Our display plants still stick small parts onto panels by hand, and misplaced parts cause much of the scrap.
We want an enclosed gantry cell that picks parts from trays and places them on a panel, guided by cameras.

1. Volume and cost: 12 cells a year, at a build cost of about 70,000 euros each.
2. Work: one panel of up to 350 x 700 mm and two JEDEC trays (135.9 x 322.6 mm) at a time, with up to 5 kg on each work surface. Parts go anywhere on the panel except its outer 30 mm.
3. Parts: up to 15 x 15 mm and 50 g, and sensitive to static. Carry five per trip. Press each one down with 25 N, without the panel giving way by more than 0.1 mm.
4. Accuracy: within 0.1 mm. Look at every part from below before it is placed. Find the panel's marks, which lie near its corners, two at a time. Panels may be laid down up to 2 degrees askew.
5. Speed: travel from any tray pocket to any place on the panel in 1.4 s at most, not counting stops.
6. Loading: by hand from the front, standing, at a height of 900 to 1,150 mm. The cell takes our stock 19-inch monitor (VESA 100, M4 screws) and a keyboard that stows away.
7. Safety: nobody can reach anything that moves, and openings stay shut until it has stopped. No access to live parts without a tool or key.
8. Space: 2.0 m wide, 2.2 m deep and 2.5 m high when closed, handles included. At most 1,800 kg. It is rolled into place on its own wheels and then stands level.
9. Supply: 230 V three-phase, up to 4 kW; air at 0.5 MPa through a 10 mm hose.

## Design

**What moves: the bridge or the tables**

Parts must travel sideways from tray to panel and lengthwise over a 700 mm panel. A bridge that runs lengthwise over fixed tables would do it. But the beam I need weighs 38 kg (8,140 mm² x 1.71 m of aluminium), and with head, rails and screw about 60 kg would move on two synchronised drives. So the bridge stands still and three tables run on lanes, 550 apart. That costs a third drive, but each lane needs only one screw, and the centre table's front edge comes to 70 mm behind the front face. Table faces at 1,028 suit a standing person.

The centre table is 420 x 880, with room for pins in front of the panel and a fence beside it. Over a stroke of 800 it sweeps 1,680, which sets the depth of 1,900. The width comes from the cross axis: 1,300 of stroke, a 140 slider and 30 of buffer and overrun at each end make 1,500. Bracket, motor and tail block bring that to 1,724, inside a cell of 1,760.

A camera on the placing head would see one mark at a time and hold up the head. I give the two upper cameras a front bridge and a slide each. Two more look up from the deck at x 345 each side, on the nozzles' line, so the head passes one between each tray and the panel.

**A flat base under 1,800 kg**

Granite 150 thick would weigh 1.76 x 1.9 x 0.15 x 2,900 = 1,450 kg and leave 350 kg for everything else. A 17 mm steel deck weighs about 450 kg. It is two ground plates, joined by three splices, the outer two dowelled, on a welded frame of 80 x 80 x 6 tube. Welding pulls the frame out of flat, so 26 pads carry peel shims, adjustable from 0.5 to 3.5. Six M20 feet level the cell. Four casters are rated at 600 kg each, so three can carry the estimated 1,530 kg on an uneven floor.

**Driving the axes**

Linear motors would need a magnet track and a scale on every axis, which works against the cost aim. I use servo motors and ball screws in three sizes, and repeat bracket, slider and bearing designs within each size.

For the head axis a 750 W motor (2.4 N m) turns a 25 x 25 screw. Thrust is 0.9 x 2π x 2.4 / 0.025 = 540 N. The head is about 12 kg and the screw's inertia counts as another 28 kg, which gives 13 m/s². I reckon with 10, for rotor and friction. At 750 mm/s the screw turns at 1,800 rpm; a 10 mm lead would need 4,500 from a 3,000 rpm motor. The weak point is whirling: with a root of about 22 over 1.4 m, the critical speed is near 2,100 rpm, only some 15% above running speed, where 25% is usual.

If that screw warms by 5 degrees it grows 1.3 x 11.5 x 5 = 75 µm, most of the accuracy allowed. A tape scale on the beam therefore closes the position loop. The lanes do without one, because the cameras find each panel's marks afresh.

The beam is 130 high and 220 deep, with a web inside. With I = 19.6 x 10⁶ mm⁴ over 1,600, the head's 120 N bends it by under 0.01 mm.

Each lane has a 400 W motor and a 20 x 20 screw, for 360 N. The centre table, its load and the rotating inertia come to about 50 kg, so it reaches 7 m/s². A runaway at 800 mm/s carries 16 J, which a pair of urethane buffers takes in 8.2 mm. The screw and rails lie in a U-shaped bed under a sheet cover, and the slider's wings come out at the sides.

**Straightening the panel**

A motor directly under the table would give 0.32 N m. Instead a 12 x 2 screw pushes a cam follower in a slot 150 from the pivot: 905 N x 0.15 = 136 N m, against 16 N m from the spring that takes out backlash. Three degrees each way needs 15.7 of the 16 stroke. The table turns on a crossed roller ring. Its carrier is 25.4 thick because the press force may land at a far corner; I estimate 0.06 mm of sag there. Parts are pressed down one at a time.

**Five nozzles**

The spindles stand 20 apart, which leaves 5 mm between the largest parts. Each has its own air cylinder, so a working nozzle drops 30 below the others. A 10 mm bore at 0.5 MPa gives 39 N, of which the return spring and friction leave about 30. That spring also raises the nozzle when air is lost. A cup with an 8.6 mm lip at 0.6 bar of vacuum holds 3.5 N, against 0.5 N of part. The common Z screw gives 360 N for about 2 kg, and its motor has a brake because the screw can be driven backwards.

**Keeping hands out**

A light curtain fails here. A hand at 2 m/s covers 240 mm in the 0.12 s that the axes need to stop, and the table comes to 70. So each front bay has a clear sash that slides up 450 behind a fixed pane, on spring balances, and adds nothing to the height. On a request to open, the drives brake, torque goes off after 0.3 s, and the locks free after 1 s. Two locked doors at the rear give service access.

Behind the keyboard drawer, an open bay would let an arm into the cabinet. So one folded sheet, screwed on at the bench, forms the bay's lid and back, and a slit grommet in a 22 mm hole lets only the keyboard and mouse leads through. With the drawer shut, their slack lies in the 148 between keyboard and back. The panel round the drawer is lifted by two recessed pulls, as open slots 23 high would let a hand in.

**Making twelve a year**

Twelve cells don't repay casting patterns. Brackets, sliders and tail blocks are milled from 6061 block. The guard is sawn slotted profile with bought gussets, and cabinet panels are laser-cut and folded. The short ends of the panels' flanges would keep sharp edges that can cut the fitters, so they are deburred on the flat blanks, before folding, at the price of some more handwork on each panel. Lane beds and rear beam are sawn from 6063 extrusion; rail seats, datum edge and rail holes are then cut in one set-up, so the rails follow the edge. Tables are routed and anodised. Motors, screws, guides, optics, valves and switchgear are bought.

Each lane has a cable chain on the deck, the head has one above the beam, and the upper cameras' chains lie in a trough. Panes are polycarbonate and the cups are conductive.

**Assembly and service**

Frame, then cabinet floor, computer and electrical plates; the deck, shimmed level; the lanes; rear bridge and head; front bridge; guard; panels last. Dowels set each motor bracket parallel to its master rail. The bearing locknut is a hexagon that a deep socket reaches through the motor's bore. Cabinet panels lift off once their screwed keepers are removed.

**Check against the brief**

- Cost: not costed; quotes must be added up against the 70,000 euros before release. Shared drive designs, no casting patterns and a scale on one axis only serve it.
- Panel and trays: met. Nozzles cover all but about 40 at each end of the centre table. A panel against the front pins loses 18 mm, inside its 30 mm border. All five nozzles reach x 610, and the tray ends at 618.
- 5 kg on each surface: met in drive force, 7 m/s² on the heaviest lane.
- Five parts of 50 g: met. At 10 m/s² sideways and a friction of 0.5, a part needs 0.05 x (9.8 + 10 / 0.5) = 1.5 N of its cup's 3.5.
- 25 N press and 0.1 mm of give: to be tested; estimates are 30 N and 0.06. That leaves out ring and guides, still to be added.
- Accuracy and static: to be tested. The tables' anodised faces insulate, so trays and panel need a path to earth first.
- View from below, two marks at a time: met; a panel against the pins ends 157 from the table's rear edge. The upper cameras' axes miss a 46 mm strip down the middle and the table's rear 130, so parts placed in that strip can't be checked squarely from above.
- Skew: met, 3 degrees against 2.
- Speed: the head's longest move, from an outer pocket to the panel's far side with a change of nozzle, is about 860: 860 / 750 + 0.075 = 1.22 s; to be tested, because of the whirling margin. At 700 mm/s, which restores the usual margin, it is 1.30 s, so the X drive must be limited to that. Raising and lowering a nozzle add 30 / 200 = 0.15 s each; unless they count as stops, 0.2 s must overlap the travel.
- Loading height: met, 1,028. Monitor and keyboard drawer: met, with M4 holes 100 apart and 330 of travel.
- Moving parts: to be tested with the lock circuit. Live parts: not shown yet. 18 screwed keepers hold the panels, and the widest gap in the keyboard bay, between its sides and its back, is 443 - 440 = 3, too narrow for a finger. But the deck's grommets leave 54 mm openings round their leads, within reach through an open sash; they must become slit ones that close.
- Space: met, about 1,766 x 2,000 x 2,184 with buttons, knobs and signal tower. Mass: 1,530 kg estimated, to be weighed. Wheels and feet: met; the wheels hang 12 above the floor, and the feet screw up by 25.
- Supply: met. Motors 2,350 W, computer 350 W and 24 V supply 240 W make 2.9 kW, which leaves 1 kW for losses. The inlet takes the 10 mm hose.

One risk remains. Lane and camera rails have 0.5 of room round their screws, and the hole tolerances use 0.45 of it; the rail supplier must still confirm his 0.3.

design.py (build123d, millimetres) builds the pieces and their assembly, and ends with product, the parts list, where each made piece names the folder of its shop programs. Its other words: bodies: what moves as one, the first standing still; joins: how the copies of a body hold; joints: a tree, each at 0 in the pose drawn; stops: copies that meet at the end of a range; loops: pins that close a linkage; couples: gears, screws, belts and cables; springs: their two ends; cables: drawn only; order: each copy with the way it comes from, and how far; show: about six seconds of the product at work; carries: the load of its use; yearly: how many are made in a year; spec: the ratings, loads, sizes and flows of such a product; drives: what moves each axis; tools: tool points with their payload; tolerances: datums, sizes and fits that matter, by piece. Part 1 of 6:

FILE: design.py
"""Enclosed gantry cell: three table lanes, a five-spindle placing head on the rear bridge, two camera slides on the front bridge."""
import functools
import math
from collections import defaultdict, namedtuple
from contextlib import contextmanager

from build123d import *


LEFT, RIGHT, FRONT, BACK, DOWN, UP = (-1, 0, 0), (1, 0, 0), (0, -1, 0), (0, 1, 0), (0, 0, -1), (0, 0, 1)
ORIGIN = (0, 0, 0)


def both(size):
    return (-size, size)


def grid(xs, ys, zs):
    """Every point with these coordinates; each is one number or several."""
    xs, ys, zs = (v if hasattr(v, "__iter__") else (v,) for v in (xs, ys, zs))
    return [(x, y, z) for x in xs for y in ys for z in zs]


def row(count, pitch, middle=0):
    return [middle + (k - (count - 1) / 2) * pitch for k in range(count)]


def bolt_circle(diameter, count, z):
    return [(diameter / 2 * math.cos(k * math.tau / count), diameter / 2 * math.sin(k * math.tau / count), z) for k in range(count)]


# ---- Stock and screws
SHEET, COVER_SHEET, CHASSIS_SHEET, BRACKET_SHEET = 1.52, 1.9, 2.28, 3.04
PLATE_5, PLATE_8, PLATE_10, PLATE_13, PLATE_16, PLATE_19, PLATE_25 = 4.76, 7.94, 9.53, 12.7, 15.88, 19.05, 25.4
PITCH = {2: 0.4, 3: 0.5, 4: 0.7, 5: 0.8, 6: 1, 8: 1.25, 10: 1.5, 12: 1.75, 20: 2.5}
CLEARANCE = {2: 2.4, 3: 3.4, 4: 4.5, 5: 5.5, 6: 6.6, 8: 9, 10: 11}
COUNTERBORE = {2: 4.3, 3: 6.5, 4: 8, 5: 10, 6: 11, 8: 15, 10: 18}
CAP_HEAD = {2: (3.8, 1.5), 3: (5.5, 2.5), 4: (7, 3), 5: (8.5, 4), 6: (10, 5), 8: (13, 6), 10: (16, 8)}  # ISO 4762: head, key
BUTTON_HEAD = {3: (5.7, 2), 4: (7.6, 2.5), 5: (9.5, 3), 6: (10.5, 4), 8: (14, 5)}  # ISO 7380: head, key
CLINCH = {3: (4.2, 6.3, 1.5), 4: (5.4, 7.9, 2)}  # self-clinching nuts: hole, body, height
DECK, COLUMN_PLATE, SPLICE_PLATE = 17, 15, 15  # plates as ground or faced
PAD, PAD_SIDE, SHIM = PLATE_10, 52, 2  # a shim is peeled to between 0.5 and 3.5, to take up what the welded frame is out
FLOAT_HOLE, WIDE_WASHER = 11, 3  # for M6 under a thick, wide washer, where sheet meets the welded frame
LEAD_IN, PLAY, WASHER, TOOTHED_WASHER, LUG = 0.5, 0.05, 1.6, 0.6, 1
DOWEL, DOWEL_LENGTH, DOWEL_DEPTH = 6, 20, 12
PIN, PIN_LENGTH, SLIP = 4, 10, 0.03  # a dowel is pressed into one piece, and slips into the other

# ---- Cabinet
WIDTH, DEPTH, DECK_TOP, GUARD_TOP = 1760, 1900, 810, 1930
MIDDLE = DEPTH / 2
PANEL_DEPTH, PANEL_BOTTOM, PANEL_TOP, PANEL_GAP, PANEL_RETURN, PANEL_LIFT = 20, 120, 782, 3, 14, 8.4
TUBE, TUBE_WALL, TUBE_CORNER = 80, 6, 9
FRAME_BOTTOM, FRAME_TOP = 120, DECK_TOP - DECK - SHIM - PAD
FRAME_MIDDLE, POST_LENGTH = (FRAME_BOTTOM + FRAME_TOP) / 2, FRAME_TOP - FRAME_BOTTOM - 2 * TUBE
FRAME_X, FRAME_Y = WIDTH / 2 - PANEL_DEPTH - TUBE / 2, MIDDLE - PANEL_DEPTH - TUBE / 2
SEAM_X, SIDE_PANEL = 400, 620
CORNER_PANEL = WIDTH / 2 - SEAM_X
CORNER_PANEL_X = SEAM_X + CORNER_PANEL / 2
END_PANELS, SIDE_PANELS = row(3, CORNER_PANEL_X), row(3, SIDE_PANEL)
HANGER_X, HANGER_Z, HANGER_NECK = both(130), 769, 8
KEEPER = (PANEL_DEPTH + (TUBE - PAD_SIDE) / 2 - 4, 8)
PANEL_EARTH, STRAP_X, FRAME_EARTH_X, DECK_EARTHS = (80, 11.5), 160, -600, grid(600, (-350, 700), -DECK)
GROMMET, SERVICE_GROMMET, DECK_SEAM = 60, 44, 1090
SPLICE, SPLICE_SCREWS, SPLICE_DOWELS = (300, 140), grid(both(120), both(45), 0), grid(0, both(45), 0)
SPLICE_PLACES = [Location((x, DECK_SEAM, DECK_TOP - DECK)) for x in row(3, (FRAME_X + SEAM_X) / 2)]
PULL_X, PULL_Z, PULL_HOLE = 692, 660, (98, 21)
REAR_PULLS, VENT_Z = both(240), 560
DECK_PADS = grid((-FRAME_X, -SEAM_X, SEAM_X, FRAME_X), (-FRAME_Y, -450, *row(2, 80, DECK_SEAM - MIDDLE), 600, FRAME_Y), 0) + grid(0, both(FRAME_Y), 0)
FOOT_PLATE, FOOT_THREAD, DECK_GRIP = (150, 250), 20, 6.5
FOOT_OUT, CASTER_AT, CASTER_HOLES = 14, (55, 160), both(30)  # from the middle of the corner post
BAY_WIDTH, BAY_Z, BAY_DEPTH, BAY_SCREWS_Z, BAY_HALF = 690, (532, 675), 420, (555, 655), SEAM_X - TUBE / 2 - SHIM
HAND_SLOT_X, HAND_SLOT_Z = 240, 486
GRILLE, GRILLE_Z, GRILLE_SLOT, GRILLE_PITCH, GRILLE_COUNT = (650, 182), 305, (92, 5), (98, 9.4), (6, 17)
GRILLE_SCREWS = grid(both(315), both(76), 0)
INLET_AT, GAUGE_AT, BREAKER_AT = (-745, 317), (-543, 379), (-495, 527)  # x, z
SERVICE_X, SERVICE_Y, SERVICE_SCREWS, SERVICE_HOLES = -(FRAME_X + SEAM_X) / 2, 84, both(40), ((-600, 527), (-475, 379))
MAIN_EARTHS = grid(-640, SERVICE_Y, (590, 620))  # beside the main breaker: one stud for the cord, one for the earth bar
BREAKER_WINDOW = (90, 56)
TRAY_Z, TRAY_WIDTH, TRAY_FRONT, TRAY_TRAVEL, RUNNER_SCREWS_Y = 622, 640, -300, 330, (150, 390)
SHELF_X, SHELF_FRONT, SHELF_DROP, SHELF_TRAVEL, SHELF_WIDTH, PEN_BOX = 205, -530, 42, 240, 200, 220
KEYBOARD_AT, MOUSE_AT, MOUSE_TURN = (-35, -120, TRAY_Z - 6), (SHELF_X, -425, TRAY_Z - SHELF_DROP - 2), -30
BAY_FLOOR, BAY_TOP, BAY_LIP, BAY_BACK = BAY_Z[0] - 4 - TRAY_Z, BAY_Z[1] + 5 - TRAY_Z, 16, PANEL_DEPTH + BAY_DEPTH + 3  # heights are from the tray's top
BAY_LID_SCREWS, BAY_BACK_SCREWS = grid(both(BAY_HALF - 9), (30, 220, 410), BAY_TOP), grid(row(3, 300), BAY_BACK - 10, BAY_FLOOR)
LEAD_HOLE, LEAD_X, LEAD_Z = 22, 5, 10  # a USB plug passes the hole; the grommet then closes round the two leads
FLOOR_WIDTH, FLOOR_FRONT, FLOOR_SCREWS_X, FAN_X, FAN_HOLES = 700, 36, both(320), both(150), both(52.5)
FLOOR_FLANGE, FLOOR_FLANGE_GAP = 50, 6  # the floor's long edges turn down between the cross tubes, and carry the computer
SIDE_FLOOR_X, SIDE_FLOOR_Y = row(3, 600), (WIDTH / 2 - FRAME_X, WIDTH / 2 - SEAM_X)  # its screws, along the side wall and in from it
PC_Y, PC_SCREWS, GLAND_AT = -150, grid(both(225), both(180), 0), (-300, 780, 0)
CHASSIS, CHASSIS_SCREWS = (1400, 580), grid(row(3, 620), both(275), 0)
DRIVE_FANS, CONTROL_FANS, FAN_BORE, FAN_DEPTH = grid((-540, -90), 90, 0), [(330, -130, 0)], 114, 25  # from the middle bay over the switchgear
APRON, APRON_Y = (1390, 170), 155
APRON_SCREWS = grid(row(4, 440), 60, 0)
DECK_HOLES = {"lane 1": (-300, 1730), "lane 2": (150, 1730), "lane 3": (700, 1730), "bridge": (720, 1470), "left column": (-700, 850), "right column": (700, 850),
              "left camera": (-290, 1010), "right camera": (290, 1010), "left strip": (-740, 140), "right strip": (740, 140)}

# Switchgear: width, height, depth, and the places on its plate
Gear = namedtuple("Gear", "width height depth places")
DRIVE_GEAR = {"Servo drive 750 W": Gear(60, 168, 185, [(250, 90)]), "Servo drive 400 W": Gear(40, 168, 170, [(x, 90) for x in row(3, 90, 480)]),
              "Servo drive 100 W": Gear(40, 168, 135, [(x, 90) for x in (-330, -240, 60, 150)]), "Contactor": Gear(45, 80, 90, [(-380, -140), (-260, -140)]),
              "Noise filter": Gear(70, 140, 60, [(-540, -140)]), "Terminal strip": Gear(200, 50, 45, [(0, -140)]), "Branch breaker": Gear(36, 85, 75, [(250, -140), (330, -140)])}
CONTROL_GEAR = {"Power supply": Gear(60, 125, 125, [(520, 90)]), "Safety relay": Gear(45, 100, 115, [(380, 90)]), "IO unit": Gear(180, 90, 60, [(150, 90), (-90, 90)]),
                "Light controller": Gear(70, 110, 90, [(-300, 90)]), "Ejector manifold": Gear(120, 90, 70, [(-480, -130)]), "Fuse block": Gear(45, 90, 115, [(520, -130)]),
                "Dump valve": Gear(60, 100, 80, [(-480, 90)])}
BRIDGE_BOX = Gear(200, 50, 45, [(130, 60)])  # on the rear beam: along it, and behind its face
BOARD, BOARD_THICKNESS, BOARD_HOLES, PILLAR = (70, 120), 1.6, grid(both(30), both(55), 0), 10
BOARD_PLUG_X, BOARD_SOCKET_X, BOARD_CHANNELS = -27, 26, row(10, 9.6)
CABINET_BOARD_AT, HEAD_BOARD_AT, EARTH_AT = (-300, -130), (-22, 0), (-630, -180, 0)

# ---- Screw drives and guides
Drive = namedtuple("Drive", "height screw journal stub bearing bearing_width tail nut nut_length flange flats flange_length nut_circle nut_screw nut_angles "
                            "frame pilot motor_circle motor_screw shaft shaft_length motor_length coupling coupling_length "
                            "width length wall foot_screw retainer_pitch retainer_screw tail_length slider torque locknut buffer edge")
DIN_HOLES = (0, 45, 135, 180, 225, 315)  # nut flange DIN 69051-5, form B, hole pattern 1
LARGE = Drive(height=42, screw=25, journal=20, stub=15, bearing=42, bearing_width=24, tail=(15, 32, 9), nut=40, nut_length=58, flange=62, flats=48, flange_length=10, nut_circle=51, nut_screw=6, nut_angles=DIN_HOLES,
              frame=80, pilot=70, motor_circle=90, motor_screw=6, shaft=19, shaft_length=35, motor_length=100, coupling=44, coupling_length=42,
              width=100, length=100, wall=16, foot_screw=6, retainer_pitch=20, retainer_screw=5, tail_length=24, slider=140, torque=2.4, locknut=30, buffer=(16, 25), edge=3)
MEDIUM = Drive(height=30, screw=20, journal=15, stub=12, bearing=32, bearing_width=18, tail=(15, 32, 9), nut=36, nut_length=47, flange=58, flats=44, flange_length=10, nut_circle=47, nut_screw=6, nut_angles=DIN_HOLES,
               frame=60, pilot=50, motor_circle=70, motor_screw=5, shaft=14, shaft_length=30, motor_length=120, coupling=34, coupling_length=34,
               width=84, length=90, wall=14, foot_screw=6, retainer_pitch=16, retainer_screw=4, tail_length=80, slider=140, torque=1.27, locknut=22, buffer=(16, 25), edge=3)
SMALL = Drive(height=22, screw=12, journal=8, stub=6, bearing=22, bearing_width=14, tail=(8, 22, 7), nut=24, nut_length=30, flange=40, flats=30, flange_length=8, nut_circle=32, nut_screw=3, nut_angles=(30, 150, 210, 330),
              frame=40, pilot=30, motor_circle=46, motor_screw=4, shaft=8, shaft_length=25, motor_length=75, coupling=20, coupling_length=24,
              width=64, length=66, wall=12, foot_screw=4, retainer_pitch=11, retainer_screw=3, tail_length=20, slider=46, torque=0.32, locknut=13, buffer=(10, 20), edge=PLATE_10 - PLATE_8)
INNER_RING = {8: 12.5, 15: 20.4, 20: 27}
OVERRUN, LOCKNUT, LOCKNUT_COLLAR, MOTOR_FLANGE, BRAKE_LENGTH, SHAFT_GAP, PLUG = 5, 12, 5, 6, 35, 3, 12
BUFFER_Z = 37  # a pair of large buffers, 480 N/mm, takes the 16 J of a runaway in 8.2 mm; metal would meet after 9
NIP = 0.6  # the fixed bearings stand so far out of their seat, and the retainer clamps them; a matched pair may be 0.5 narrow
Guide = namedtuple("Guide", "rail rail_height pitch screw hole grip width length height holes roof")
GUIDE_20 = Guide(rail=20, rail_height=15.5, pitch=60, screw=5, hole=6, grip=7, width=42, length=69, height=28, holes=(32, 32), roof=10)
GUIDE_15 = Guide(rail=15, rail_height=12.5, pitch=60, screw=4, hole=4.5, grip=7, width=34, length=57, height=24, holes=(26, 26), roof=7)
GUIDE_12 = Guide(rail=12, rail_height=8, pitch=50, screw=3, hole=3.5, grip=4, width=27, length=45, height=13, holes=(20, 20), roof=13)
GUIDE_7 = Guide(rail=7, rail_height=4.8, pitch=30, screw=2, hole=2.4, grip=2.4, width=17, length=23, height=8, holes=(12, 8), roof=9.5)
RAIL_ZONE, BEAM_ZONE, BED_ZONE = 0.3, 0.25, 0.15  # position zones of a long rail's holes, as ordered, and of the threads under it: together less than a screw's room
ScrewAxis = namedtuple("ScrewAxis", "drive guide lead stroke gauge seat blocks rail_length tail brake", defaults=(True, False))
X_AXIS = ScrewAxis(LARGE, GUIDE_20, lead=25, stroke=1300, gauge=104, seat=0, blocks=both(35), rail_length=1470)
LANE_AXIS = ScrewAxis(MEDIUM, GUIDE_15, lead=20, stroke=800, gauge=110, seat=6, blocks=both(40), rail_length=960)
CAMERA_AXIS = ScrewAxis(SMALL, GUIDE_12, lead=5, stroke=595, gauge=68, seat=0, blocks=(0,), rail_length=665)
Z_AXIS = CAMERA_AXIS._replace(stroke=100, rail_length=160, tail=False, brake=True)  # a short screw needs no tail bearing
THETA_AXIS = Z_AXIS._replace(lead=2, stroke=16, rail_length=76)
SMALL_SLIDER_TOP, SMALL_SLIDER_HOLES = 44, grid(both(34), both(17), 0)
SENSOR, SENSOR_SPOT, TRIP = (10, 27, 6), 8, 2  # it senses 8 ahead of its screw; a limit trips 2 past the end of the stroke

# ---- Lanes; heights from the bed's floor
LANE_X, LANE_POSE, LANE_FRONT = row(3, 550), (900, 590, 950), 330
BED_WIDTH, BED_FLOOR, BED_WALL, BED_SKIN, BED_SEAT, END_CAP = 180, 9, 28, 6, 24, 12
COVER_FLAT, COVER_SLOPE = 72, 13
WING_TOP, EAR_X, EAR_TOP = 44, (93, 110), 66
EAR_HOLES, EAR_PINS = (grid(both(sum(EAR_X) / 2), y, 0) for y in (both(50), 0))
SADDLE = (220, 260)
SADDLE_TOP = EAR_TOP + PLATE_13
TABLE_TOP, TABLE_THICKNESS, CARRIER_Z = 1028 - DECK_TOP - BED_FLOOR, 12, 178
TABLE_Z = TABLE_TOP - TABLE_THICKNESS
GROOVE, ZONE_PITCH, ZONE_PORT, LOCATOR = (3, 1), 180, (9, 4), (6, 5)  # a zone's fitting: reach and height of its barbs
JEDEC_NEST = (136.2, 323)  # JEDEC tray, 135.9 x 322.6
Table = namedtuple("Table", "width length spine cross levellers locators")
CENTRE_TABLE = Table(420, 880, spine=60, cross=340, levellers=grid(both(110), both(280), 0), locators=grid(both(120), -420, 0))
SIDE_TABLE = Table(280, 600, spine=30, cross=120, levellers=[(0, -190, 0), *grid(both(110), 150, 0)],
                   locators=grid(row(2, JEDEC_NEST[0] + LOCATOR[0]), both(120), 0) + grid(0, row(2, JEDEC_NEST[1] + LOCATOR[0]), 0))
CHEEK_X, CHEEK, CHEEK_FOOT_Y, CHEEK_TOP_Y = both(50), 16, both(85), both(60)
LEVELLER_THREAD, LEVELLER_LENGTH, LEVELLER_HEAD = (12, 1), 26, (24, 6)
DIAL_X, DIAL_Y, DIAL_Z, DIAL_HOLDER = 98, -79, 141, (20, 12, 70)
FENCE, FENCE_AT, FENCE_SCREWS = (12, 600), (202, 130), grid(0, row(3, 270), 0)
THETA_RANGE, THETA_ARM, THETA_BASE_Z, THETA_BASE, THETA_CARRIER_Z, RING_SEAT = 3, 150, 104, 12, 162, 3
RING, RING_CIRCLES, RING_SPLIT, RING_SCREWS, FOLLOWER = (55, 120, 15), (65, 105), 85, 8, 13  # crossed roller ring RU85
HUB, HUB_SPIGOT, HUB_BORE = 80, 4, 20
SPRING_X, SPRING_Y, SPRING, SPRING_WIRE, SPACER = (-20, 100), -178, 12, 1.6, 22  # from the carrier to the base
LANE_CHAIN_X, LANE_CHAIN_Y, LANE_CHAIN_ANCHOR, LANE_CHAIN_SIDES = 135, 105, 1440, (1, -1, -1)
CHAIN_END, CHAIN_END_SCREWS = (30, 34), grid(both(8), -34, 0)
HUB_HEIGHT = THETA_CARRIER_Z - (THETA_BASE_Z + THETA_BASE - RING_SEAT + RING[2])

# ---- Rear bridge and head
BEAM_FACE, BEAM_Z, BEAM, BEAM_WALLS = 1165, 1160, (130, 1710, 220), (14, 10, 10)  # height, length, depth; face, flanges, back
X_BRACKET, X_POSE = 670, -730
COLUMN, COLUMN_WALL, COLUMN_X = (100, 200), 6, 800
COLUMN_Y = BEAM_FACE + BEAM[2] / 2
COLUMN_LENGTH = BEAM_Z - BEAM[0] / 2 - DECK_TOP - 2 * COLUMN_PLATE
COLUMN_SCREWS, COLUMN_DOWELS, CAP_SCREWS, CAP_DOWEL = grid(both(32), both(124), 0), grid(0, both(124), 0), grid((-110, -75), both(70), 0), (-105, 35, 0)
BEAM_END_SCREWS = grid(both(53), 0, (-BEAM_WALLS[0] / 2, BEAM_WALLS[2] / 2 - BEAM[2]))
LOOP_X, LOOP_RADIUS = 866, 76
HEAD_WINDOW, HEAD_WINDOW_Y = (36, 30), 195  # the leads' way
X_CHAIN_Y, X_CHAIN_ANCHOR, CHAIN_SHELF_Z, CHAIN_SHELF_SCREWS, HEAD_MAST = BEAM_FACE + BRIDGE_BOX.places[0][1], -50, 176, grid(both(21), 0, (-45, -20)), 60
SPLITTER, SPLITTER_Y, SPLITTER_SCREWS = 14, 115, grid(0, both(22), 0)
X_SLIDER_TOP, X_SLIDER_KEEL = LARGE.height + LARGE.frame / 2 + 3, 19  # the head plate passes over the motor bracket
X_SLIDER_HOLES, X_SLIDER_PINS = grid(both(42), both(8), 0) + grid(both(52), -62, 0), grid(both(58), -35, 0)
SCALE_X, READ_HEAD, READ_HEAD_Y, READ_HEAD_GRIP, READ_HEAD_SCREWS = 21, (14, 36, 17.8), 35, 10, grid(0, both(10), 0)  # under the slider
HEAD_OFFSET, HEAD_ARM, ARM_HOLES, ARM_PINS = 80, (50, 130, 63), grid(both(15), both(50), 0), grid(0, both(40), 0)  # the head runs 650 to each side
Z_BRACKET, Z_POSE, Z_BASE = 1280, 1152, (100, 12)  # the Z base ends level with the X slider, 56 over the tables
SPINDLES, LIFT, CYLINDER, FLOATING_JOINT, BARB = row(5, 20), 30, 56, 14, (8, 5)
Z_PLATE_WIDTH, Z_PLATE_SPAN, Z_PLATE = 104, (-74, 160), 10  # heights on the Z plate are from the slider's middle
LIFT_RAIL, LIFT_RAIL_Y, HOLDER_Y, HOLDER = 70, -26, -9, (18, 26, 26)
ROD_OUT, SPINDLE_OUT = 7, 19  # from the holder's back
SPINDLE, SPINDLE_BORE, SPINDLE_LENGTH, SPINDLE_THREAD, SPINDLE_TIP, CUP = 6, 2, 64, (5, 8), (4, 4), 6
CYLINDER_BAR_Y, GUIDE_BAR_Y, BAR, BAR_SCREWS = 27, -69, 10, both(30)
VALVES_Y, VALVE_SCREWS, VALVE_PORTS = 136, both(46), grid(row(10, 8.2), -4, 34)
BOW_OUT, BOW_LEAD, BOW_RAMP = 84, 18, 45  # a vacuum tube bows out from the Z plate, with slack for its lift's whole stroke

# ---- Front bridge and cameras
PIER_X, PIER_Y, PIER_TOP, PIER_SCREWS, PIER_DOWELS = 795, 780, 1330, grid(both(25), both(97), 0), grid(0, both(97), 0)
PIER_PORTS, CROSSBAR_PORTS = grid(both(20), both(60), 0), grid(both(20), (-60, -20), 0)
CROSSBAR_Y, CROSSBAR_LENGTH = 740, 1690
CAMERA_BRACKET_X, CAMERA_POSE, CAMERA_BED = 716, (-340, 540), 100
CAMERA_BED_SCREWS = grid(both(20), (-600, -100), 0)
CAMERA, LENS = (29, 36), 78
CARRIAGE, CAMERA_OFFSET = 130, 50  # each camera hangs inboard, and comes to 23 from the middle
CAMERA_HANGER, CAMERA_MAST, CAMERA_DROP, CAMERA_SCREWS = 60, 50, 58, grid(both(10), 0, both(10))
SENSOR_LEAD_Y = CROSSBAR_Y + 45  # the sensors' lead stays beside the motor bracket until it is past the hanger's reach
CARRIAGE_Z, MAST_END = PIER_TOP + 40 + PLATE_8 + SMALL_SLIDER_TOP, (102, 136)  # x and z of the chain's end on the carriage
CHAIN, CHAIN_Y, CHAIN_APEX, CHAIN_ANCHOR = 30, CROSSBAR_Y - CAMERA_MAST - CHAIN_END[1] / 2, (-672, 280), (-100, 660)
TROUGH_X, TROUGH_WIDTH, TROUGH_DROP, TROUGH_SCREWS = (-730, 700), 80, 25, row(4, 400)
DUCT, DUCT_Z, DUCT_SCREWS, JUNCTION_Z, JUNCTION_SCREWS = 166, 1245, grid(0, -60, both(52)), 1275, grid(0, (-20, 60), 0)
LIGHT_Z, LIGHT_ARM_SCREW, LIGHT_SCREWS = 998, (0, 0, -32), grid(both(20), 0, 0)
EYE_POST_X, EYE_POST_Y, EYE_POST_TOP, EYE_X, EYE_Z = 285, 860, 1086, 345, 872
EYE_FOOT_SCREWS, EYE_STAND_SCREWS = grid(both(38), 0, 0), grid(both(24), -28, 0)

# ---- Guard
CELL, LARGE_CELL, SLOT, PORT = 30, 40, 8.2, 6.8  # slot 8 profiles, with screw ports for M8
CORNER, INTO_CORE = 2 * CELL, {CELL: 13, LARGE_CELL: 18}  # small screws go through a profile's skin into its core
GUARD_HEIGHT, OPENING = GUARD_TOP - DECK_TOP, GUARD_TOP - DECK_TOP - CORNER
STRIP_POST_X, BAY_POST_X, SIDE_POST_Y, ROOF_RAILS_Y = 715, 260, 920, (400, MIDDLE)
GUSSET, GUSSET_HOLE, GUSSET_WALL = 56, 38, 5
PANE, PANE_GAP, PANE_CLIP, PANE_SCREW, FRONT_PANE = 5, 2, 62, 13, 470
PANES = {"Front side pane": (SIDE_POST_Y - CELL / 2 - CORNER, OPENING), "Rear side pane": (DEPTH - SIDE_POST_Y - CELL / 2 - CORNER, OPENING),  # the openings that they close
         "Outer bay pane": (STRIP_POST_X - BAY_POST_X - CELL, FRONT_PANE), "Middle bay pane": (2 * BAY_POST_X - CELL, FRONT_PANE)}
DOOR_GAP, HINGES_Z, HINGE_HOLE, HINGE_SCREWS, HINGE_RISE, KNOB_X, DOOR_OPEN = 4, both(330), 17, both(14), 6, 42, 180
ROOF_SCREWS_X, ROOF_SCREWS_Y = row(4, 460), (80, 500)
ROOF_SCREWS = grid(ROOF_SCREWS_X, MIDDLE - 1.5 * CELL, 0) + grid(both(WIDTH / 2 - 1.5 * CELL), ROOF_SCREWS_Y, 0)
STRIP = WIDTH / 2 - CORNER - STRIP_POST_X - CELL / 2
STRIP_X, STRIP_SCREWS_Z = WIDTH / 2 - CORNER - STRIP / 2, (1060, 1745)
START_BUTTONS = {912: "Green button", 878: "Amber button"}
MODE_BUTTONS = {1622: "Amber button", 1593: "Red button", 1547: "Yellow button", 1519: "Green button", 1491: "White button", 1463: "Blue button", 1435: "Amber button"}
LAMP_Z, STOP_Z, KEYS = 1798, 1688, grid(both(23), 0, 964)
BOX, BOX_X, BOX_Z, BOX_BUTTONS, BOX_SCREWS_Z, LID_SCREWS = (64, 56, 110), 244, 1086, {13: "Green button", -22: "Amber button"}, both(35), grid(both(26), 0, both(49))
STRIKER, DOOR_STOPS_Z = 7, row(4, 300)
PANE_STOP, PANE_STOP_SCREW = (30, 40), (0, 1.5 * CELL, 0)
BOX_LEAD_Z, LEAD_BUSH = 10, 8  # the button box's lead passes through its post
SASH, SASH_PLAY, SASH_HEIGHT = 6, 0.3, OPENING - FRONT_PANE + 20  # the clear sashes that close the front bays, and their guides and locks
SASH_GUIDE, SASH_GUIDE_Z, SASH_GUIDE_SCREWS = (CELL - 2, 18), (20, OPENING - 10), grid(0, 0, row(3, 480, OPENING / 2))
SASH_LIP, SASH_WEB = 4, 12
SASH_Y, SASH_TRAVEL, SASH_SCREWS = CELL + SASH_LIP + SASH_PLAY, OPENING - SASH_HEIGHT, grid(both(20), 0, 40)
OUTER_BAY_X = (STRIP_POST_X + BAY_POST_X) / 2
SASHES = {"left sash": -OUTER_BAY_X, "middle sash": 0, "right sash": OUTER_BAY_X}
LOCK, LOCK_Y, LOCK_SCREWS, TONGUE = (110, 26, 20), 55, grid(both(45), 0, 0), (14, 3)
BALANCE, BALANCE_ROD, BALANCE_TOP = (14, 510), 5, OPENING + CELL / 2  # two spiral balances hang behind the posts of each sash
BALANCE_AT, BALANCE_FOOT, BALANCE_SCREWS = (-8, CORNER + 10 - SASH_Y, 75), 26, grid(-17, 0, both(8))  # from the post's middle
MONITOR, MONITOR_AT, MONITOR_TILT, VESA = (395, 55, 350), (0, 278, 1651), 18, grid(both(50), 0, both(50))  # VESA 100
MONITOR_SCREWS_X, BEZEL, CONTROL_DEPTH = both(40), 19, 32
TANK, TANK_WALL, TANK_AT, TANK_Z, TANK_CAP, TANK_PORT = 80, 3, (803, 1765), (1160, 1822), 10, (-22, 0, 0)
TANK_BAND, TANK_BAND_Z = 16, 1595
TANK_SCREW = (WIDTH / 2 - 1.5 * CELL - TANK_AT[0], DEPTH - CORNER - TANK_AT[1], 25)
GUARD_EARTH = (CELL, 0, 170)  # on a corner post
TOWER, TOWER_BODY, TOWER_TIER, END_CAP_THICKNESS = 40, 143, 37, 3

# ---- Materials and finishes
STEEL, SHEET_STEEL, GALVANISED, STAINLESS = "mild steel S235", "steel DC01", "galvanised steel DX51D", "stainless steel 304"
ALLOY, EXTRUDED, SHEET_ALLOY = "aluminium 6061-T6", "aluminium 6063-T6", "aluminium 5052-H32"
CREAM, SILVER, WHITE, ANODISED = "#cdccb6 paint", "#b9baae paint", "white paint", "#cfd0c8 anodised aluminium"


# ======== Features that the pieces share

Drilling = namedtuple("Drilling", "kind at way d depth top_d top_depth pitch", defaults=(0, 0, 0))
PIECES, DRILLINGS, THREADS = {}, [], []


def piece(*names, **facts):
    """Enters a piece in the parts list; once built, its function also gives its table of holes."""
    for name in names:
        PIECES[name] = dict(facts)

    def enter(function):
        @functools.cache
        @functools.wraps(function)
        def build():
            DRILLINGS.clear()
            THREADS.clear()
            shape = function()
            build.holes = list(DRILLINGS)
            for name in names if THREADS else ():
                PIECES[name]["threads"] = list(THREADS)
            return shape
        build.material = facts.get("material")
        return build
    return enter


def made(name, material, finish):
    return piece(name, folder=name.lower().replace(" ", "_"), material=material, finish=finish)


def bought(name, article, finish, grams, **facts):
    return piece(name, bought=article, finish=finish, grams=grams, **facts)


def shifted(points, x=0, y=0, z=0):
    return [(p[0] + x, p[1] + y, p[2] + z) for p in points]


def ahead(point, way, distance):
    return tuple(p + w * distance for p, w in zip(point, way))


def span(size):
    return tuple(sorted(size)) if isinstance(size, tuple) else both(size / 2)


def section_plane(axis, at):
    """Sketch plane across an axis: X takes (y, z), Y takes (x, z), Z takes (x, y)."""
    return {"X": Plane.YZ.offset(at), "Y": Plane.XZ.offset(-at), "Z": Plane.XY.offset(at)}[axis]


def prism(axis, corners, length, radius=0, mode=Mode.ADD):
    """An outline extruded along an axis; radius rounds all corners, or is a list with one for each."""
    start, end = span(length)
    radii = radius if isinstance(radius, list) else [radius] * len(corners)
    with BuildSketch(section_plane(axis, start)) as outline:
        Polygon(*corners, align=None)
        for size in sorted(set(radii) - {0}):
            fillet([v for v in outline.vertices() if any(r == size and math.dist((v.X, v.Y), c) < 0.001 for c, r in zip(corners, radii))], size)
    extrude(outline.sketch, end - start, dir={"X": RIGHT, "Y": BACK, "Z": UP}[axis], mode=mode)


def block(x, y, z, radius=0, axis="Z", mode=Mode.ADD):
    """A box; each size is centred, or a pair (from, to). Radius rounds the edges along the axis."""
    sizes = {"X": span(x), "Y": span(y), "Z": span(z)}
    length = sizes.pop(axis)
    (u0, u1), (v0, v1) = sizes.values()
    prism(axis, [(u0, v0), (u1, v0), (u1, v1), (u0, v1)], length, radius, mode)


def pocket(x, y, z, radius=0, axis="Z"):
    block(x, y, z, radius, axis, Mode.SUBTRACT)


def about(middle, size):
    return (middle - size / 2, middle + size / 2)


def symmetric(half):
    return half + [(-u, v) for u, v in reversed(half)]


def facing(points, way):
    return Locations(*(Plane(p, z_dir=way).location for p in points))


def rod(d, length, points=(ORIGIN,), way=UP, mode=Mode.ADD):
    start, end = length if isinstance(length, tuple) else (0, length)
    with facing([ahead(p, way, (start + end) / 2) for p in points], way):
        Cylinder(d / 2, end - start, mode=mode)


def bore(d, length, points=(ORIGIN,), way=UP):
    rod(d, length, points, way, Mode.SUBTRACT)


def turned(profile, axis=Axis.Z):
    """A revolve of (diameter, height) points."""
    with BuildSketch(Plane.XZ if axis == Axis.Z else Plane.XY) as outline:
        Polygon(*[(d / 2, h) for d, h in profile], align=None)
    revolve(outline.sketch.faces(), axis)


def hexagon(flats, length, mode=Mode.ADD, axis="Z"):
    prism(axis, [p[:2] for p in bolt_circle(flats / math.cos(math.pi / 6), 6, 0)], length, mode=mode)


def folded(axis, corners, thickness, length):
    """Bent sheet: one face runs through the corners, and the metal lies to its left."""
    inside = 2 if thickness < 2 else 4
    ways = [(Vector(b) - Vector(a)).normalized() for a, b in zip(corners, corners[1:])]
    other, near, far = [], [], []
    for corner, before, after in zip(corners, ways[:1] + ways, ways + ways[-1:]):
        mitre = Vector(UP).cross(before + after) * (thickness / (1 + before.dot(after)))
        other.append((corner[0] + mitre.X, corner[1] + mitre.Y))
        turn = round(before.cross(after).Z, 6)
        near.append(turn and inside + thickness * (turn > 0))
        far.append(turn and inside + thickness * (turn < 0))
    prism(axis, corners + other[::-1], length, near + far[::-1])


def thread(size, point, way, length, male=False, pitch=None):
    THREADS.append({"male": male, "d": size, "pitch": pitch or PITCH[size], "from": point, "to": ahead(point, way, length)})


def stud(size, length, point=ORIGIN, way=DOWN, pitch=None):
    rod(size, length, [point], way)
    thread(size, point, way, length, True, pitch)


def drilled(d, points, way, depth, kind="drill"):
    bore(d, depth, points, way)
    DRILLINGS.extend(Drilling(kind, p, way, d, depth) for p in points)


def cleared(size, points, way, depth, grip=None):
    """Clearance holes for a screw; with a grip they are counterbored down to it."""
    sink = depth - grip if grip else 0
    bore(CLEARANCE[size], depth, points, way)
    if sink:
        bore(COUNTERBORE[size], sink, points, way)
    DRILLINGS.extend(Drilling("drill", p, way, CLEARANCE[size], depth, COUNTERBORE[size] if sink else 0, sink) for p in points)


def tapped(size, points, way, through=None, depth=None, pitch=None, drill_depth=None):
    """Tapped holes, through a wall of that thickness, or blind with the tap drill three pitches deeper."""
    pitch = pitch or PITCH[size]
    core, length = round(size - pitch + 0.01, 1), through or depth or 2.5 * size
    deep = through or drill_depth or length + 3 * pitch
    bore(size, length, points, way)
    if not through:
        bore(core, deep, points, way)
    for p in points:
        thread(size, p, way, length, pitch=pitch)
        DRILLINGS.append(Drilling("tap" if through else "blind tap", p, way, core, deep, size, length, pitch))


def threaded(size, points, way, depth, pitch=None):
    """The tapped holes of a bought unit."""
    tapped(size, points, way, through=depth, pitch=pitch)


def reamed(d, points, way, through=None):
    """Dowel holes, through a wall of that thickness, or blind for half a small dowel."""
    depth = through or PIN_LENGTH / 2 + 1
    drilled(d, points, way, depth, "ream" if through else "blind ream")
    if not through:
        bore(round(d - 0.2, 1), depth + 1.5, points, way)


def seat(d, point, way, depth):
    """A bored H7 seat with its lead-in."""
    drilled(d, [point], way, depth, "seat")
    with facing([ahead(point, way, LEAD_IN / 2)], way):
        Cone(d / 2 + LEAD_IN, d / 2, LEAD_IN, mode=Mode.SUBTRACT)


def box_tube(axis, width, height, wall, corner, length):
    start, end = span(length)
    with BuildSketch(section_plane(axis, start)) as outline:
        RectangleRounded(width, height, corner)
        RectangleRounded(width - 2 * wall, height - 2 * wall, corner - wall, mode=Mode.SUBTRACT)
    extrude(outline.sketch, end - start, dir={"X": RIGHT, "Y": BACK, "Z": UP}[axis])


def slot_lip(cell):
    return 2 if cell == CELL else 3


def slot_profile(cell, columns, rows, length, slotted=(LEFT, RIGHT, FRONT, BACK)):
    """Framing profile along z, of square cells with a screw port each; the faces that aren't slotted are smooth."""
    half, lip, core = cell / 2, slot_lip(cell), cell / 5
    wide = half - lip - 4.75
    with BuildSketch() as outline:
        Rectangle(columns * cell, rows * cell)
        for x, y, _ in grid(row(columns, cell), row(rows, cell), 0):
            with Locations((x, y)):
                Circle(PORT / 2, mode=Mode.SUBTRACT)
            for way, angle in ((BACK, 0), (LEFT, 90), (FRONT, 180), (RIGHT, 270)):
                inner = abs(x + way[0] * cell) < columns * half and abs(y + way[1] * cell) < rows * half
                mouth = [(wide, half)] if inner else [(wide, half - lip)] + [(SLOT / 2, half - lip), (SLOT / 2, half)] * (way in slotted)
                with Locations(Location((x, y), angle)):
                    Polygon(*symmetric([(core - 1.75, core), (wide, wide + 1.75), *mouth]), align=None, mode=Mode.SUBTRACT)
        if columns == rows == 2:  # a line runs down the middle of each smooth face
            with Locations(*(ahead(ORIGIN, way, cell) for way in (LEFT, RIGHT, FRONT, BACK) if way not in slotted)):
                Rectangle(2, 2, rotation=45, mode=Mode.SUBTRACT)
        fillet([v for v in outline.vertices() if abs(v.X) + abs(v.Y) > (columns + rows) * half - 0.01], 2)
    extrude(outline.sketch, length, dir=UP)


def frame_at(origin, x_way, z_way):
    return Plane(origin, x_dir=x_way, z_dir=z_way).location


def carried(place, points):
    return [tuple((place * Location(p)).position) for p in points]


# ======== Places that several pieces share

def end_room(drive):
    return drive.buffer[1] + OVERRUN


def free_length(axis):
    return axis.stroke + axis.drive.slider + 2 * end_room(axis.drive)


def rail_row(guide, length):
    return row(int((length - 8) // guide.pitch) + 1, guide.pitch)


def rail_holes(axis):
    return shifted(grid(both(axis.gauge / 2), rail_row(axis.guide, axis.rail_length), axis.seat), y=-free_length(axis) / 2)


def block_holes(guide, z):
    return grid(both(guide.holes[0] / 2), both(guide.holes[1] / 2), z)


def slider_holes(axis, z):
    return [p for x, y, _ in grid(both(axis.gauge / 2), axis.blocks, 0) for p in shifted(block_holes(axis.guide, z), x, y)]


def bracket_feet(drive, z=0):
    return grid(both(drive.width / 2 - 8), (22, drive.length - 22), z)


def foot_length(drive):
    return 30 if drive is LARGE else 25


def foot_grip(drive):
    return 17 if drive is MEDIUM else 18


def bracket_pins(drive):
    return grid(both(drive.width / 2 - 8), drive.length / 2, 0)


def tail_feet(drive, z=0):
    return grid(both(drive.tail[1] / 2 + 10), -8, z)


def tail_pins(drive, z=0):
    return grid(both(drive.width / 2 - 7), 5 - drive.tail_length, z)


def stop_pins(axis):
    return grid(both(axis.gauge / 2), 12 - free_length(axis), 0)


def bracket_buffers(drive, y=NIP):
    return [(drive.width / 2 - 6, y, drive.height + 7)] if drive is SMALL else grid(both(drive.width / 2 - 9), y, BUFFER_Z)


def slider_buffers(drive):
    return bracket_buffers(drive, -drive.slider / 2) if drive is SMALL else grid(both(drive.flange / 2 + 11), -drive.slider / 2, BUFFER_Z)


def nut_holes(drive, y, z):
    return [(drive.nut_circle / 2 * math.cos(angle), y, z + drive.nut_circle / 2 * math.sin(angle)) for angle in map(math.radians, drive.nut_angles)]


def motor_holes(drive, y, z):
    side = drive.motor_circle / math.sqrt(2)
    return grid(both(side / 2), y, about(z, side))


def retainer_holes(drive, y, z):
    return grid(both(drive.retainer_pitch), y, about(z, 2 * drive.retainer_pitch))


def sensor_places(axis):
    """Limit, home and limit: each sees the ball nut's steel flange pass 1 to 2 above it. Theta has the home sensor only."""
    first = SENSOR_SPOT - end_room(axis.drive) - axis.drive.slider
    last = first - axis.stroke - axis.drive.flange_length
    return grid(0, (last + axis.stroke / 2,) if axis is THETA_AXIS else (first + TRIP, first - 40, last - TRIP), 0)


def axis_holes(axis, wall):
    """The tapped holes of a screw axis in the bed, plate or beam under it; y = 0 is the motor bracket's face."""
    tail = shifted(tail_feet(axis.drive), y=-free_length(axis)) if axis.tail else []
    return [(axis.guide.screw, rail_holes(axis), wall + axis.seat), (axis.drive.foot_screw, bracket_feet(axis.drive) + tail, wall), (3, sensor_places(axis), wall)]


def axis_pins(axis):
    """The dowels of the motor bracket and the tail block, which set the screw parallel to the master rail."""
    return bracket_pins(axis.drive) + (shifted(tail_pins(axis.drive), y=-free_length(axis)) if axis.tail else [])


def datum_x(axis):
    """The milled edge that the master rail is pushed against; the slider sets the second rail."""
    return (axis.gauge + axis.guide.rail) / 2


def rail_tolerances(rail_name, bed_name, axis, zone):
    """A long rail's holes, and the threads for them, which are placed from the rail seat, the datum edge and a dowel hole."""
    guide, middle = axis.guide, -free_length(axis) / 2
    datums = [(datum_x(axis) - 1, middle, axis.seat), (datum_x(axis), middle, axis.seat + 1), ahead(bracket_pins(axis.drive)[1], DOWN, PIN)]
    threads = [{"at": ahead(p, DOWN, guide.screw), "position": zone} for p in rail_holes(axis)]
    holes = [{"at": p, "position": RAIL_ZONE} for p in grid(0, rail_row(guide, axis.rail_length), guide.grip / 2)]
    return {rail_name: {"features": holes}, bed_name: {"general": "ISO 2768-mK", "datums": datums, "features": threads}}


def bed_span(axis):
    return (-free_length(axis) - axis.drive.tail_length * axis.tail, axis.drive.length)


def zone_ports(table):
    return grid(table.spine, row(table.length // ZONE_PITCH, ZONE_PITCH), 0)


def fan_screws(fans, z=0):
    return [p for x, y, _ in fans for p in shifted(grid(FAN_HOLES, FAN_HOLES, z), x, y)]


def pane_screws(width, height):
    return grid(both(width / 2 - PANE_SCREW), 0, (-90, 40 - height) if height < OPENING else row(3, height / 2 - 90, -height / 2))


def clamp_screws(drive):
    """A coupling's screws: their size, and where their heads bear."""
    size = 2 if drive is SMALL else 4
    return size, grid((drive.shaft + drive.coupling) / 4, both(drive.coupling_length / 4 + 1), 1.25 * size)


def gear_holes(gear, x=0, y=0, z=0):
    return grid(x, about(y, gear.height + 14), z)


def gear_screws(gears, z=0):
    return [p for gear in gears for at in gear.places for p in gear_holes(gear, *at, z)]


FAN_NUTS = [p for x in FAN_X for p in shifted(grid(FAN_HOLES, FLOOR_FRONT - MIDDLE, FAN_HOLES), x, 0, GRILLE_Z - FRAME_BOTTOM - TUBE)]
LANE_PLACES = [Location((x, LANE_FRONT - bed_span(LANE_AXIS)[0], DECK_TOP + BED_FLOOR)) for x in LANE_X]
BED_SCREWS, BED_DOWELS = grid(both(77.5), row(4, 320, -520), 0), grid(-30, (-900, -100), 0)
COVER_FRONT, COVER_REAR = grid(row(4, 28), -60, 0), grid(both(22), 10, 0)
COVER_Z, COVER_SCREWS = 2 * MEDIUM.height, shifted(COVER_FRONT, y=-free_length(LANE_AXIS)) + COVER_REAR
THETA_PLACE = frame_at((free_length(THETA_AXIS) / 2, THETA_AXIS.gauge / 2 - THETA_ARM, 0), FRONT, UP)
SADDLE_CHAIN_ENDS = {side: Location((side * LANE_CHAIN_X, LANE_CHAIN_Y, 0), -90 * side) for side in both(1)}
DECK_CHAIN_ENDS = [Location((x + side * LANE_CHAIN_X, LANE_CHAIN_ANCHOR, DECK_TOP), -90 * side) for x, side in zip(LANE_X, LANE_CHAIN_SIDES)]
TROUGH_CHAIN_ENDS = [Location((x, CHAIN_Y - CROSSBAR_Y + LARGE_CELL, SHEET - TROUGH_DROP)) for x in CHAIN_ANCHOR]
MAST_CHAIN_END = Location((MAST_END[0], -CAMERA_MAST, MAST_END[1]), (90, 0, 0))
X_PLACE = frame_at((X_BRACKET, BEAM_FACE, BEAM_Z), DOWN, FRONT)
BEAM_CHAIN_END = Location((X_CHAIN_ANCHOR, X_CHAIN_Y, BEAM_Z + BEAM[0] / 2))
SHELF_CHAIN_END = Location((-CHAIN_END[0] / 2, X_CHAIN_Y - BEAM_FACE + X_SLIDER_TOP, 0))
NOZZLE_Y = BEAM_FACE - X_SLIDER_TOP - PLATE_13 - HEAD_ARM[2] - Z_BASE[1] - SMALL_SLIDER_TOP - Z_PLATE - GUIDE_7.height - SPINDLE_OUT
COLUMN_PLACES = [Location((side * COLUMN_X, COLUMN_Y, DECK_TOP), 90 - 90 * side) for side in both(1)]
PIER_PLACES = [Location((x, PIER_Y, DECK_TOP)) for x in both(PIER_X)]
EYE_POST_PLACES = [Location((x, EYE_POST_Y, DECK_TOP), 90) for x in both(EYE_POST_X)]
EYE_PLACES = [Location((x, NOZZLE_Y, DECK_TOP)) for x in both(EYE_X)]

# Each wall: its place (x along it, y inward), half its length, and its slim posts with the sides on which they have gussets
Wall = namedtuple("Wall", "place half posts")
WALLS = {"front": Wall(Location(ORIGIN), WIDTH / 2, {-STRIP_POST_X: (1,), -BAY_POST_X: both(1), BAY_POST_X: both(1), STRIP_POST_X: (-1,)}),
         "right": Wall(Location((WIDTH / 2, MIDDLE, 0), 90), MIDDLE, {SIDE_POST_Y - MIDDLE: both(1)}),
         "rear": Wall(Location((0, DEPTH, 0), 180), WIDTH / 2, {-STRIP_POST_X: (1,), 0: both(1), STRIP_POST_X: (-1,)}),
         "left": Wall(Location((-WIDTH / 2, MIDDLE, 0), 270), MIDDLE, {MIDDLE - SIDE_POST_Y: both(1)})}


def gusset_places(wall, z, way):
    corners = [(-side * (wall.half - CORNER), side) for side in both(1)] if wall.half == MIDDLE else []
    roots = [(x + side * CELL / 2, side) for x, sides in wall.posts.items() for side in sides] + corners
    return [wall.place * frame_at((x, CELL / 2, z), (side, 0, 0), way) for x, side in roots]


def pane_stop_places(z, way):
    """At the middle of the side panes and the doors."""
    walls = {"right": both(485), "left": both(485), "rear": both(STRIP_POST_X / 2)}
    return [WALLS[name].place * frame_at((x, 0, z), (way[2], 0, 0), way) for name, xs in walls.items() for x in xs]


LOCK_PLACES = [Location((x, LOCK_Y, DECK_TOP)) for x in SASHES.values()]
DECK_GUSSETS = [place for wall in WALLS.values() for place in gusset_places(wall, DECK_TOP, UP)]


# ======== Cabinet

def cross_tube():
    box_tube("X", TUBE, TUBE, TUBE_WALL, TUBE_CORNER, 2 * FRAME_X + TUBE)


def long_tube():
    box_tube("X", TUBE, TUBE, TUBE_WALL, TUBE_CORNER, 2 * FRAME_Y - TUBE)


def hanger_holes(panels):
    tapped(6, grid([x + dx for x in panels for dx in HANGER_X], -TUBE / 2, HANGER_Z - FRAME_TOP + TUBE / 2), BACK, TUBE_WALL)


def magnet_holes(panels):
    """For each panel's magnet and its earth strap."""
    tapped(6, grid(panels, -TUBE / 2, 0), BACK, TUBE_WALL)
    tapped(5, shifted(grid(panels, -TUBE / 2, 0), STRAP_X), BACK, TUBE_WALL)


@made("Upper cross tube", STEEL, CREAM)
def make_upper_cross_tube():
    with BuildPart() as part:
        cross_tube()
        hanger_holes(END_PANELS)
    return part.part


@made("Lower cross tube", STEEL, CREAM)
def make_lower_cross_tube():
    with BuildPart() as part:
        cross_tube()
        magnet_holes(END_PANELS)
        tapped(5, [(FRAME_EARTH_X, 0, TUBE / 2)], DOWN, TUBE_WALL)
        tapped(6, grid(FLOOR_SCREWS_X, 0, TUBE / 2), DOWN, TUBE_WALL)
        drilled(FOOT_THREAD + 4, grid(row(3, FRAME_X + FOOT_OUT), -FOOT_OUT, -TUBE / 2), UP, TUBE_WALL)
    return part.part


@made("Upper side tube", STEEL, CREAM)
def make_upper_side_tube():
    with BuildPart() as part:
        long_tube()
        hanger_holes(SIDE_PANELS)
    return part.part


@made("Lower side tube", STEEL, CREAM)
def make_lower_side_tube():
    with BuildPart() as part:
        long_tube()
        magnet_holes(SIDE_PANELS)
        tapped(6, grid(SIDE_FLOOR_X, 0, -TUBE / 2), UP, TUBE_WALL)
    return part.part


@made("Inner tube", STEEL, CREAM)
def make_inner_tube():
    with BuildPart() as part:
        long_tube()
        tapped(6, grid(SIDE_FLOOR_X, 0, -TUBE / 2), UP, TUBE_WALL)
        tapped(6, grid(sorted({p[0] for p in CHASSIS_SCREWS}), -TUBE / 2, both((POST_LENGTH + TUBE) / 2 - CHASSIS_SCREWS[1][1])), BACK, TUBE_WALL)
    return part.part


@made("Frame post", STEEL, CREAM)
def make_frame_post():
    with BuildPart() as part:
        box_tube("Z", TUBE, TUBE, TUBE_WALL, TUBE_CORNER, POST_LENGTH)
        tapped(6, shifted(grid(TUBE / 2, 0, BAY_SCREWS_Z), z=-FRAME_MIDDLE), LEFT, TUBE_WALL)  # for the drawer bay; they vent the other posts
    return part.part


@made("Deck pad", STEEL, CREAM)
def make_deck_pad():
    with BuildPart() as part:
        block(PAD_SIDE, PAD_SIDE, (0, PAD), 3)
        tapped(8, [(0, 0, PAD)], DOWN, PAD)
        tapped(4, [(0, -PAD_SIDE / 2, PAD / 2)], BACK, depth=12)  # for a panel keeper
    return part.part


@made("Panel keeper", STEEL, CREAM)
def make_panel_keeper():
    with BuildPart() as part:
        depth, height = KEEPER
        block(PAD_SIDE, (-depth, 0), height)
        cleared(4, [ORIGIN], FRONT, depth)
    return part.part

def corner_plate(side):
    block((-side * TUBE / 2, side * (FOOT_PLATE[0] - TUBE / 2)), (-TUBE / 2, FOOT_PLATE[1] - TUBE / 2), (-PLATE_19, 0), 4)
    tapped(FOOT_THREAD, [(-side * FOOT_OUT, -FOOT_OUT, 0)], DOWN, PLATE_19)
    tapped(8, shifted(grid(CASTER_HOLES, CASTER_HOLES, 0), side * CASTER_AT[0], CASTER_AT[1]), DOWN, PLATE_19)


@made("Left corner plate", STEEL, CREAM)
def make_left_corner_plate():
    with BuildPart() as part:
        corner_plate(1)
    return part.part


@made("Right corner plate", STEEL, CREAM)
def make_right_corner_plate():
    with BuildPart() as part:
        corner_plate(-1)
    return part.part


@made("Middle foot plate", STEEL, CREAM)
def make_middle_foot_plate():
    with BuildPart() as part:
        block(TUBE, TUBE, (-PLATE_19, 0), 4)
        tapped(FOOT_THREAD, [(0, -FOOT_OUT, 0)], DOWN, PLATE_19)
    return part.part


@made("Service plate", STEEL, CREAM)
def make_service_plate():
    with BuildPart() as part:
        block(FRAME_X - SEAM_X - TUBE, (0, PLATE_5), 400)
        points = [(x, 0, z + dz) for x, z in (INLET_AT, GAUGE_AT, BREAKER_AT) for dz in SERVICE_SCREWS]
        tapped(4, shifted(points, -SERVICE_X, 0, -FRAME_MIDDLE), BACK, PLATE_5)
        drilled(5, shifted(MAIN_EARTHS, -SERVICE_X, -SERVICE_Y, -FRAME_MIDDLE), BACK, PLATE_5, "ream")
        bore(SERVICE_GROMMET, PLATE_5, [(x - SERVICE_X, 0, z - FRAME_MIDDLE) for x, z in SERVICE_HOLES], BACK)
    return part.part


def on_deck(places, points):
    return [(x, y - MIDDLE, 0) for place in places for x, y, _ in carried(place, points)]


def deck_dowels():
    return on_deck(LANE_PLACES, BED_DOWELS) + on_deck(COLUMN_PLACES, COLUMN_DOWELS) + on_deck(PIER_PLACES, PIER_DOWELS)


def deck(start, end):
    """One of the deck's two plates, ground to one thickness."""
    # Split for the laser's table, and painted round its seats as it is too long for the plating tank
    def own(points):
        return [p for p in points if start < p[1] + MIDDLE < end]

    block(WIDTH, (start - MIDDLE, end - MIDDLE), (-DECK, 0), 2)
    bore(GROMMET, DECK, own([(x, y - MIDDLE, 0) for x, y in DECK_HOLES.values()]), DOWN)
    cleared(8, own(DECK_PADS + on_deck(SPLICE_PLACES, SPLICE_SCREWS)), DOWN, DECK, DECK_GRIP)
    tapped(10, own(on_deck(COLUMN_PLACES, COLUMN_SCREWS) + on_deck(PIER_PLACES, PIER_SCREWS)), DOWN, DECK)
    tapped(6, own(on_deck(LANE_PLACES, BED_SCREWS) + on_deck(DECK_GUSSETS, [(GUSSET_HOLE, 0, 0)]) + on_deck(pane_stop_places(DECK_TOP, UP), [PANE_STOP_SCREW])), DOWN, DECK)
    tapped(5, own(DECK_EARTHS), UP, depth=10)
    reamed(DOWEL, own(deck_dowels()), DOWN, DECK)
    reamed(DOWEL + SLIP, own(on_deck(SPLICE_PLACES[::2], SPLICE_DOWELS)), DOWN, DECK)


@made("Front deck", STEEL, SILVER)
def make_front_deck():
    with BuildPart() as part:
        deck(0, DECK_SEAM - 0.5)
        tapped(6, on_deck(EYE_POST_PLACES, EYE_FOOT_SCREWS) + on_deck(EYE_PLACES, EYE_STAND_SCREWS), DOWN, DECK)
        tapped(4, shifted(APRON_SCREWS, y=APRON_Y - MIDDLE) + on_deck(LOCK_PLACES, LOCK_SCREWS), DOWN)
    return part.part


@made("Rear deck", STEEL, SILVER)
def make_rear_deck():
    with BuildPart() as part:
        deck(DECK_SEAM + 0.5, DEPTH)
        tapped(4, on_deck(DECK_CHAIN_ENDS, CHAIN_END_SCREWS), DOWN)
    return part.part


@made("Deck splice", STEEL, SILVER)
def make_deck_splice():
    with BuildPart() as part:
        block(*SPLICE, (-SPLICE_PLATE, 0), 4)  # makes the deck's two plates flush, and one
        tapped(8, SPLICE_SCREWS, DOWN, SPLICE_PLATE)
        reamed(DOWEL, SPLICE_DOWELS, DOWN, SPLICE_PLATE)
    return part.part


@made("Apron", STAINLESS, "polished stainless steel")
def make_apron():
    with BuildPart() as part:
        block(*APRON, (0, SHEET), 3)
        cleared(4, APRON_SCREWS, UP, SHEET)
    return part.part


def panel(width, pull_x=None):
    """A pan that faces -y; its top flange turns down again and hangs on two studs. Heights are from the floor.
    The short ends of its flanges are deburred on the flat blank, before folding."""
    half, relief = (width - PANEL_GAP) / 2, 4
    folded("X", [(PANEL_DEPTH, PANEL_TOP - PANEL_RETURN), (PANEL_DEPTH, PANEL_TOP), (0, PANEL_TOP), (0, PANEL_BOTTOM), (PANEL_DEPTH, PANEL_BOTTOM)], SHEET, both(half - relief))
    folded("Z", [(-half, PANEL_DEPTH), (-half, 0), (half, 0), (half, PANEL_DEPTH)], SHEET, (PANEL_BOTTOM + relief, PANEL_TOP - relief))
    for x in HANGER_X:
        pocket((1.2 * x, math.copysign(half - relief, x)), (PANEL_DEPTH - relief, PANEL_DEPTH), (PANEL_TOP - PANEL_RETURN, PANEL_TOP))
        pocket(about(x, HANGER_NECK + 1), (PANEL_DEPTH - 3, PANEL_DEPTH), (HANGER_Z - 10, HANGER_Z + HANGER_NECK / 2), 4, "Y")
    bore(5, SHEET, [(*PANEL_EARTH, PANEL_BOTTOM)])
    if pull_x is not None:
        window(pull_x, PULL_Z, *PULL_HOLE)


def pull_corners(x):
    """Where M4 screws hold a panel down, in the corners of a pull's window, while its edges are broken."""
    width, height = (size - CLEARANCE[4] for size in PULL_HOLE)
    return grid(about(x, width), 0, about(PULL_Z, height))


def window(x, z, width, height, radius=0.5):
    pocket(about(x, width), (0, SHEET), about(z, height), radius, "Y")


def vents(columns):
    """The cooling air's outlets"""
    with BuildSketch(Plane.XZ) as slots:
        with Locations((0, VENT_Z)), GridLocations(GRILLE_PITCH[0], 16, columns, 7):
            Rectangle(GRILLE_SLOT[0], 7)
    extrude(slots.sketch, SHEET, dir=BACK, mode=Mode.SUBTRACT)


@made("Service panel", SHEET_STEEL, CREAM)
def make_service_panel():
    with BuildPart() as part:
        panel(CORNER_PANEL, CORNER_PANEL_X - PULL_X)
        window(INLET_AT[0] + CORNER_PANEL_X, INLET_AT[1], 62, 56)
        window(BREAKER_AT[0] + CORNER_PANEL_X, BREAKER_AT[1], *BREAKER_WINDOW)
        bore(58, SHEET, [(GAUGE_AT[0] + CORNER_PANEL_X, 0, GAUGE_AT[1])], BACK)
    return part.part


@made("Corner panel", SHEET_STEEL, CREAM)
def make_corner_panel():
    with BuildPart() as part:
        panel(CORNER_PANEL, PULL_X - CORNER_PANEL_X)
    return part.part


@made("Rear corner panel", SHEET_STEEL, CREAM)
def make_rear_corner_panel():
    with BuildPart() as part:
        panel(CORNER_PANEL, 0)
        vents(3)
    return part.part


@made("Side panel", SHEET_STEEL, CREAM)
def make_side_panel():
    with BuildPart() as part:
        panel(SIDE_PANEL, 0)
    return part.part


@made("Drawer panel", SHEET_STEEL, CREAM)
def make_drawer_panel():
    with BuildPart() as part:
        panel(2 * SEAM_X)
        pocket(BAY_WIDTH, (0, SHEET), BAY_Z, 2, "Y")
        for x in both(HAND_SLOT_X):
            window(x, HAND_SLOT_Z, *PULL_HOLE)
        window(0, GRILLE_Z, GRILLE[0] - 56, GRILLE[1] - 20, 4)
        bore(CLINCH[3][0], SHEET, [(x, 0, GRILLE_Z + z) for x, z, _ in GRILLE_SCREWS], BACK)
    return part.part


@made("Rear panel", SHEET_STEEL, CREAM)
def make_rear_panel():
    with BuildPart() as part:
        panel(2 * SEAM_X)
        for x in REAR_PULLS:
            window(x, PULL_Z, *PULL_HOLE)
        vents(3)
    return part.part


@made("Grille", SHEET_STEEL, CREAM)
def make_grille():
    with BuildPart() as part:
        with BuildSketch():
            RectangleRounded(*GRILLE, 3)
            with GridLocations(*GRILLE_PITCH, *GRILLE_COUNT):
                Rectangle(*GRILLE_SLOT, mode=Mode.SUBTRACT)
        extrude(amount=SHEET)
        cleared(3, GRILLE_SCREWS, UP, SHEET)
    return part.part
